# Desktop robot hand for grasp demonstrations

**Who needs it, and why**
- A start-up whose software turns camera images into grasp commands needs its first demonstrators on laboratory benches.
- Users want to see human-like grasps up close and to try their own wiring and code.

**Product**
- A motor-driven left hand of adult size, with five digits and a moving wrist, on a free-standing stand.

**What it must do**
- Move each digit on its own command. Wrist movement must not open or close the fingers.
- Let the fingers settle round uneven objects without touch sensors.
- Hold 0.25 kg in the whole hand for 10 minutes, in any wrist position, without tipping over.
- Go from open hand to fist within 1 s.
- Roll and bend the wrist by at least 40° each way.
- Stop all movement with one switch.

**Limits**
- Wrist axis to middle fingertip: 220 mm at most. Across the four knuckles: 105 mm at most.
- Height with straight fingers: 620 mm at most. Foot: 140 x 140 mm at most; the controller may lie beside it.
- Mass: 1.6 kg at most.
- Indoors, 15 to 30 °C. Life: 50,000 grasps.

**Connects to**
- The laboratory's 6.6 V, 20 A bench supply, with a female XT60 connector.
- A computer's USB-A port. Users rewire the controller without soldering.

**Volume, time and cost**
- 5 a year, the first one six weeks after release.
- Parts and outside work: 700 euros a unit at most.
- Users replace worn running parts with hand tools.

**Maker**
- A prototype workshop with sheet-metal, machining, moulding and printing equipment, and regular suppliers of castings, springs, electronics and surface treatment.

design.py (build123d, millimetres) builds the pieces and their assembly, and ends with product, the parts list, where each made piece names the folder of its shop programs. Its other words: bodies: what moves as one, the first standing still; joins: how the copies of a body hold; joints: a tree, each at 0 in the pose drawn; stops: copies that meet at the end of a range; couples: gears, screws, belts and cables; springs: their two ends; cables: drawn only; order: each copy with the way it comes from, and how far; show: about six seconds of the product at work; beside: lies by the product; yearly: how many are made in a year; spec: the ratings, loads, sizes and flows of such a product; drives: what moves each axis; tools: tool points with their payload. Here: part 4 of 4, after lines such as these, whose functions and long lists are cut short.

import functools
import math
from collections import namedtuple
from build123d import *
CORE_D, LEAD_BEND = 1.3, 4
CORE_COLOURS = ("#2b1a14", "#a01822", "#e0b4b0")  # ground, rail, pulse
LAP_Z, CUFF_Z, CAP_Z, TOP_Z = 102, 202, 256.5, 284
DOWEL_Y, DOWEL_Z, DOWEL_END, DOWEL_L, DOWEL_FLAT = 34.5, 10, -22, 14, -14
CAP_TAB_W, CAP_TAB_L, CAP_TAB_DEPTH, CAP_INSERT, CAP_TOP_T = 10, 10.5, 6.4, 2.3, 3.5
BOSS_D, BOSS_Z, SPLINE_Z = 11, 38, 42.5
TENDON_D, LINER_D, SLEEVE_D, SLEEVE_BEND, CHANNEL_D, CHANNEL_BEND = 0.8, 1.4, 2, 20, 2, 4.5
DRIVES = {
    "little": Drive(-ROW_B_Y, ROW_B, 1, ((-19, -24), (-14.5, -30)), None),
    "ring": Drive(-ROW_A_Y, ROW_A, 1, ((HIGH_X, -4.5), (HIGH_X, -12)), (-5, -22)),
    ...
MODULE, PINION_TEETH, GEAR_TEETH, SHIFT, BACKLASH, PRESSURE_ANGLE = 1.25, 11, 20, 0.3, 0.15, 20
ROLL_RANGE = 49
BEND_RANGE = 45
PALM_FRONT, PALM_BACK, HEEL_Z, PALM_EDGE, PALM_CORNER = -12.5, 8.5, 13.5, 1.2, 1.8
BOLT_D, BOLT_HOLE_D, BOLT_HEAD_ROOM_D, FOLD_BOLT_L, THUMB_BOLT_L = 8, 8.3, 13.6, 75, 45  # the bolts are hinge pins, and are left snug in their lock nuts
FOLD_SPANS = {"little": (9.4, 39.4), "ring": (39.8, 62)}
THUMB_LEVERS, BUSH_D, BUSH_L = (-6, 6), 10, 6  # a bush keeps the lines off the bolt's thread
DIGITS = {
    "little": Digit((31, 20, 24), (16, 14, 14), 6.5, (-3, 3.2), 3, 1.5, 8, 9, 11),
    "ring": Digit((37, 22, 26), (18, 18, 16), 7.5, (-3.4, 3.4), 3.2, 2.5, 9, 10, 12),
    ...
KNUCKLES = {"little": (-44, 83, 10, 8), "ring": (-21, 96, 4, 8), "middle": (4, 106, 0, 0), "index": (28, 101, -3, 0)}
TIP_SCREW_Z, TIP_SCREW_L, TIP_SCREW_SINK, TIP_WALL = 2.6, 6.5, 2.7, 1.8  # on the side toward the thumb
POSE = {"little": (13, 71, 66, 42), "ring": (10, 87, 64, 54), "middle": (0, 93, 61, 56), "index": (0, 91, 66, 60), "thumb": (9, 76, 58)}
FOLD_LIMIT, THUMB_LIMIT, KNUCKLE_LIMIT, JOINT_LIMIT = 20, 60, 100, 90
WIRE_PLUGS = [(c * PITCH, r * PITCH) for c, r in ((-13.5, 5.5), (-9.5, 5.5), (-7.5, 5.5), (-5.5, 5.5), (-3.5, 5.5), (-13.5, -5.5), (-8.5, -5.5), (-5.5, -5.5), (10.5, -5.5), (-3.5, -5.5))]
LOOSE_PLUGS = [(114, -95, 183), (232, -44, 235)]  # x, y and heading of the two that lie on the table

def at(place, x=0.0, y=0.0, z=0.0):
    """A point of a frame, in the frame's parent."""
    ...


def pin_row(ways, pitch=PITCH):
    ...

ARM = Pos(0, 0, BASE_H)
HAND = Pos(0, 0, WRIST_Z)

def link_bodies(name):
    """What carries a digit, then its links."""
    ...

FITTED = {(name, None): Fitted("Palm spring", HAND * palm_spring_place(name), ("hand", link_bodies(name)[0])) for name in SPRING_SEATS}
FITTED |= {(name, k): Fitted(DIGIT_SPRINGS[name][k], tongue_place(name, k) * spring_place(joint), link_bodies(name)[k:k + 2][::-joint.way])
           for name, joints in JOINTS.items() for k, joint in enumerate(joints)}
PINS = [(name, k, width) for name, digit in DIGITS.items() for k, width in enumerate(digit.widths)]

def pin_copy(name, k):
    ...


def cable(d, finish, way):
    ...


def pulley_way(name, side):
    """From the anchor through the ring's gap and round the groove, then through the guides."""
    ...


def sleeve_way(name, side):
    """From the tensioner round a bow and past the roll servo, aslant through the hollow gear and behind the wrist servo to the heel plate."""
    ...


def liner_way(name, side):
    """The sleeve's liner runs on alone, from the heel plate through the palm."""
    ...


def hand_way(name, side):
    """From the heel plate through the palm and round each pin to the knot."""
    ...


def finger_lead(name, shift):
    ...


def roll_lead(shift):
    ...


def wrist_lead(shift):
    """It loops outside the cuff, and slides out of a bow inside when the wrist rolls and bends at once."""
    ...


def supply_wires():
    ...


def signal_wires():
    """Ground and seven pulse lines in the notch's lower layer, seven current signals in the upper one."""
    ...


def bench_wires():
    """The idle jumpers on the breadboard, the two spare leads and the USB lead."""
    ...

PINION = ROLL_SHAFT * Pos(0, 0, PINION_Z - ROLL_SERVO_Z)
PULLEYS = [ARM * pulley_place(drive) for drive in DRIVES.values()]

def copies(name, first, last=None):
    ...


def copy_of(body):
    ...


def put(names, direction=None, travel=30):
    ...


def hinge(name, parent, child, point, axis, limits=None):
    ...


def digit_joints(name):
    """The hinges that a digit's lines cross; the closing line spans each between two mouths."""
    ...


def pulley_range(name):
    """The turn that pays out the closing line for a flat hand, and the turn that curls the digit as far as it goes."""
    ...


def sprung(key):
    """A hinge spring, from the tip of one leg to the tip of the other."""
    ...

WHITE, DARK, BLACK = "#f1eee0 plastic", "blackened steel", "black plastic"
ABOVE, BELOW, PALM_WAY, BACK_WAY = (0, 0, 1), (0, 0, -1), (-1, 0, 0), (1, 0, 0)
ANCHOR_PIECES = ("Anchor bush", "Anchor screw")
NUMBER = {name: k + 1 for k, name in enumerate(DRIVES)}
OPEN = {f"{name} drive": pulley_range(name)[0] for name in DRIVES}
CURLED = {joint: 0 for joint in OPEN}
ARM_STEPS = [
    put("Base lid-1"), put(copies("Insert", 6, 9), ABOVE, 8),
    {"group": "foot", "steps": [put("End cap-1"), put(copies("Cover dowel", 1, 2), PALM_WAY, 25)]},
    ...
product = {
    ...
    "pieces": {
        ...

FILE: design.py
        "Controller": {"bought": "Arduino Nano controller board, 5 V from USB", "finish": "#1d4f86 plastic", "material": "FR4", "grams": 7},
        "Pulse plug": {"bought": "jumper plug 2.54 mm, 4-way", "finish": BLACK, "material": "PA6", "grams": 0.6},
        "Analog plug": {"bought": "jumper plug 2.54 mm, 7-way", "finish": BLACK, "material": "PA6", "grams": 1},
        "Wire plug": {"bought": "jumper plug 2.54 mm, 1-way", "finish": BLACK, "material": "PA6", "grams": 0.2},
        "USB plug": {"bought": "USB-A plug of the controller's lead", "finish": "blue plastic", "material": "PVC", "grams": 5},
        "Insert": {"bought": "INSERT M3x4"},
        "Lid screw": {"bought": "ISO10642 M3x8", "finish": DARK},
        "Sunk screw": {"bought": "ISO10642 M3x8"},
        "Pinion screw": {"bought": "ISO10642 M3x12"},
        "Cover screw": {"bought": "ISO7045 M3x6", "finish": DARK},
        "Bracket screw": {"bought": "ISO7045 M3x8"},
        "Hub screw": {"bought": "ISO7045 M3x6", "finish": DARK},
        "Spline screw": {"bought": "ISO7045 M3x8", "finish": DARK},
        "Horn screw": {"bought": "ISO7045 M2x5", "finish": DARK},  # they come with the servo, and cut their own thread in its horns
        "Cap screw": {"bought": "ISO7045 M3x6", "finish": DARK},
        "Board screw": {"bought": "ISO7045 M3x6"},
        **{name: {"bought": "TAPPING 2.9x9.5"} for name in ("Inlet screw", "Shell screw", "Lug screw", "Back screw")},
        "Anchor screw": {"bought": "TAPPING 2.2x9.5"},
        "Tip screw": {"bought": f"TAPPING 2.2x{TIP_SCREW_L}"},
        **{name: {"bought": "TAPPING 2.9x13"} for name in ("Guide screw", "Tensioner screw", "Heel screw")},
        "Post screw": {"bought": "TAPPING 2.9x16"},
        "Fold bolt": {"bought": f"ISO4762 M8x{FOLD_BOLT_L}", "finish": "zinc steel"},
        "Thumb bolt": {"bought": f"ISO4762 M8x{THUMB_BOLT_L}", "finish": "zinc steel"},
        "Line bush": {"bought": f"plain bush {BOLT_D} x {BUSH_D} x {BUSH_L}", "finish": "grey plastic", "material": "acetal (POM)", "grams": 0.24},
        "Nut": {"bought": "ISO7040 M8"},
        "Adjuster nut": {"bought": "ISO10511 M4"},
        "Cover dowel": {"bought": f"ISO2338 3x{DOWEL_L}"},
        **{f"Pin {length}": {"bought": f"ISO2338 3x{length}", "finish": DARK} for length in sorted({pin[2] for pin in PINS})},
    },
    "bodies": {
        "frame": ["Base box-1"],
        **{f"{name} pulley": [f"{piece}-{k}" for piece in ("Finger servo output", "Horn", "Pulley ring", "Spline screw")]
           + [copy for piece in ANCHOR_PIECES for copy in copies(piece, 2 * k - 1, 2 * k)] for name, k in NUMBER.items()},
        "roll pinion": ["Roll servo output-1", "Roll pinion-1", "Pinion screw-1"],
        "wrist": ["Roll gear-1", "Turntable-1", "Wrist bracket-1", *copies("Bracket screw", 1, 4), "Wrist servo output-1", "Driven horn-1", "Idler horn-1", "Hub screw-1", *copies("Horn screw", 1, 8)],
        "hand": ["Palm-1", "Wrist servo-1", "Hub screw-2", "Heel plate-1", *copies("Heel screw", 1, 2), "Fold bolt-1", "Thumb bolt-1", *copies("Nut", 1, 2),
                 "Palm cover-1", *copies("Back screw", 1, 3)],
        "little fold": ["Little fold-1", "Little cover-1", "Back screw-4"],
        "ring fold": ["Ring fold-1", "Ring cover-1", "Back screw-5"],
        "thumb base": ["Thumb base-1", "Line bush-1"],
        **{link_bodies(name)[1]: [copy_of(link_bodies(name)[1]), pin_copy(name, 0), pin_copy(name, 1)] for name in DIGITS},
        **{link_bodies(name)[2]: [copy_of(link_bodies(name)[2]), pin_copy(name, 2)] for name in KNUCKLES},
        **{link_bodies(name)[-1]: [copy_of(link_bodies(name)[-1]), f"{name.capitalize()} tip-1", f"Tip screw-{NUMBER[name]}"] for name in DIGITS},
    },
    "joins": [
        *[[copy, host, "press"] for host, first, last in (("Base box-1", 1, 5), ("Base lid-1", 6, 9), ("Lower shell-1", 10, 13), ("Base box-1", 14, 17), ("Wrist cap-1", 18, 20)) for copy in copies("Insert", first, last)],
        ["Base box-1", "Foot plate-1", "glue"],
        ["Stop switch-1", "Base box-1", "snap"],
        *[[copy, "Power board-1", "solder"] for copy in ["Terminal-1", "Signal header-1", "Sense header-1", *copies("Servo header", 1, 7)]],
        *[[f"Servo plug-{k}", f"Servo header-{k}", "press"] for k in range(1, 8)],
        ["Signal plug-1", "Signal header-1", "press"], ["Sense plug-1", "Sense header-1", "press"],
        *[[copy, "End cap-1", "glue"] for copy in copies("Cover dowel", 1, 2)],
        ["Lower shell-1", "End cap-1", "glue"], ["Upper shell-1", "Lower shell-1", "glue"], ["Upper cover-1", "Lower cover-1", "glue"], ["Cuff-1", "Upper shell-1", "glue"],
        *[[pin_copy(name, k), copy_of(link_bodies(name)[max(k, 1)]), "glue"] for name, k, _ in PINS],
        ["Breadboard-1", "Controller plate-1", "glue"],  # by its own adhesive pad
        *[[copy, "Breadboard-1", "press"] for copy in ["Controller-1", "Analog plug-1", *copies("Pulse plug", 1, 2), *copies("Wire plug", 1, len(WIRE_PLUGS))]],
    ],
    # Every hinge of the hand has a stop within 2 degrees of each end of its range
    "joints": [
        hinge("wrist roll", "frame", "wrist", at(ARM, 0, 0, TOP_Z - CAP_TOP_T / 2), ABOVE, [-ROLL_RANGE, ROLL_RANGE]),
        hinge("roll pinion", "frame", "roll pinion", PINION.position, ABOVE),
        hinge("wrist bend", "wrist", "hand", HAND.position, (0, -1, 0), [-BEND_RANGE, BEND_RANGE]),
        *[hinge(f"{name} drive", "frame", f"{name} pulley", at(place, 0, 0, BOSS_Z), PALM_WAY, pulley_range(name)) for name, place in zip(DRIVES, PULLEYS)],
        *[hinge(*j[:5], [-j.angle, j.limit - j.angle]) for name in DIGITS for j in digit_joints(name)],
    ],
    "stops": [
        *[{"joint": "thumb base", "at": end - POSE["thumb"][0], "between": ["Thumb base-1", "Palm-1"]} for end in (0, THUMB_LIMIT)],
        *[{"joint": f"{name} fold", "at": FOLD_LIMIT - POSE[name][0], "between": [copy_of(f"{name} fold"), "Palm-1"]} for name in FOLD_SPANS],
    ],
    "springs": [sprung(key) for key in FITTED],
    # A pulley sets the sum of its digit's angles, and the hinge springs share it out: the joints curl together, fold and thumb base start last, and when a link meets
    # an object the others go on. The servo's 180 degrees draw 39 of line; every hinge at its limit takes 33 to 37. With a friction of 0.07 in the liners and 0.15 on PLA,
    # an empty digit comes within about 10 degrees of the drawn curl at each hinge, for 0.13 to 0.18 N m; less friction favours the end joint, more the knuckle.
    "couples": [
        {"follows": "roll pinion", "drive": "wrist roll", "ratio": -GEAR_TEETH / PINION_TEETH, "between": ["Roll pinion-1", "Roll gear-1"]},
        *[{"follows": j.name, "drive": f"{name} drive", "ratio": j.angle / -pulley_range(name)[0], "cable": True} for name in DIGITS for j in digit_joints(name)],
    ],
    "drives": [
        {"joint": "wrist roll", "by": ["Roll servo-1", "Roll servo output-1"], "rated": 0.8, "peak": 1.7, "speed": 165},
        {"joint": "wrist bend", "by": ["Wrist servo-1", "Wrist servo output-1"], "rated": 0.73, "peak": 1.47, "speed": 340},
        *[{"joint": f"{name} drive", "by": [f"Finger servo-{k}", f"Finger servo output-{k}"], "rated": 0.68, "peak": 1.37, "speed": 460} for name, k in NUMBER.items()],
    ],
    "tools": [{"on": "Palm-1", "at": list(at(HAND, PALM_FRONT - 16, 4, 80)), "payload_kg": 0.25}],
    # Servo rail: 6.6 V, 20 A, bench supply > XT60 inlet > stop switch > terminal J1 > 15 A blade fuse F1 > resettable fuses F2 to F8 > headers J2 to J8 > 0.1 ohm shunts > ground; wires 2.5 mm2.
    #   The fuses are for shorts only: F1 bears five stalled fingers, 12.5 A, and each resettable fuse holds 1.5 A, a fifth over a servo's rated 1.25 A, and passes its 2.5 A peaks.
    #   The stop switch cuts all seven servos. Each servo holds its own driver and potentiometer, and has one three-wire lead:
    #   J2 ring, J3 wrist bend (the loop outside the cuff), J4 little, J5 wrist roll, J6 middle, J7 thumb, J8 index.
    # Logic rail: 5 V, 0.1 A, computer > USB lead > controller. Pins D2 to D8 and ground > jumpers > header J9 > 220 ohm > each servo's pulse pin.
    # Current sensing: each shunt > 10 kilohm and 2.2 uF > header J10 > jumpers > pins A0 to A6, 0.1 V an ampere against the 1.1 V reference. The controller stops a servo's advance at 1.25 A, and after
    #   a second eases it back to 0.15 A; friction in sleeve and gears then keeps the grip, at 1 W a servo. If the controller hangs, its watchdog ends the pulses and the servos go limp.
    # There are no brakes, fans or other sensors. The servo leads are lengthened, and their plugs' housings go on after threading.
    # Lines are 200 lb braid. Sleeves are close-wound steel sheath with a PTFE liner, glued into the heel plate and loose in their tubes and adjusters.
    # Each line has a knotted loop round its anchor bush, and a knot under a tip. To change it, or to take the hand off, the loop is undone and the line drawn out
    # toward the unscrewed tip. The knots, the USB lead's small plug and the wires' ends are not drawn
    "cables": [
        *[cable(TENDON_D, "dark grey fabric", pulley_way(name, side) + sleeve_way(name, side) + hand_way(name, side)) for name in DIGITS for side in (0, 1)],
        *[cable(SLEEVE_D, "stainless steel", sleeve_way(name, side)) for name in DIGITS for side in (0, 1)],
        *[cable(LINER_D, "white plastic", liner_way(name, side)) for name in DIGITS for side in (0, 1)],
        *[cable(CORE_D, f"{colour} plastic", way) for colour, shift in zip(CORE_COLOURS, pin_row(3, CORE_D))
          for way in (*[finger_lead(name, shift) for name in DRIVES], roll_lead(shift), wrist_lead(shift))],
        *supply_wires(), *signal_wires(), *bench_wires(),
    ],
    "order": [
        put("Foot plate-1"), put("Base box-1", ABOVE, 10), put(copies("Insert", 1, 5), ABOVE, 8), put(copies("Insert", 14, 17), ABOVE, 45),
        put("Power inlet-1", (0, 1, 0), 20), put(copies("Inlet screw", 1, 2), (0, 1, 0), 14), put("Stop switch-1", (0, 1, 0), 30),
        {"group": "board", "steps": [put("Power board-1"), put(["Terminal-1", "Signal header-1", "Sense header-1", *copies("Servo header", 1, 7)], ABOVE, 10)]},
        put("@board", ABOVE, 50), put(copies("Board screw", 1, 4), ABOVE, 50), put("Signal plug-1", ABOVE, 40), put("Sense plug-1", ABOVE, 40),
        {"group": "arm", "steps": ARM_STEPS},
        put(copies("Servo plug", 1, 7), ABOVE, 40), put("@arm", ABOVE, 15), put(copies("Lid screw", 1, 5), ABOVE, 12),
        put("Controller plate-1", ABOVE, 10), put("Breadboard-1", ABOVE, 10), put("Controller-1", ABOVE, 10),
        put("Pulse plug-1", ABOVE, 10), put("Analog plug-1", ABOVE, 10), put(["Pulse plug-2", *copies("Wire plug", 1, len(WIRE_PLUGS) + len(LOOSE_PLUGS)), "USB plug-1"], ABOVE, 10),
    ],
    "beside": ["Controller plate-1", "Breadboard-1", "Controller-1", "Analog plug-1", *copies("Pulse plug", 1, 2), *copies("Wire plug", 1, len(WIRE_PLUGS))],
    "show": [
        {"move": OPEN, "seconds": 1},
        {"move": {"wrist roll": 45, "wrist bend": -30}, "seconds": 0.9},
        {"move": {"wrist roll": -45, "wrist bend": 30}, "seconds": 1.3},
        {"move": {"wrist roll": 40, "wrist bend": 0, "little drive": 0, "ring drive": 0, "thumb drive": 0}, "seconds": 1.1},
        {"move": {"middle drive": 0}, "seconds": 0.6},
        {"move": {**CURLED, "wrist roll": 0}, "seconds": 1.1},
    ],
    "spec": {
        "grams": 1500,
        "volts": 6.6,
        "size": [None, None, 473],
    },
}
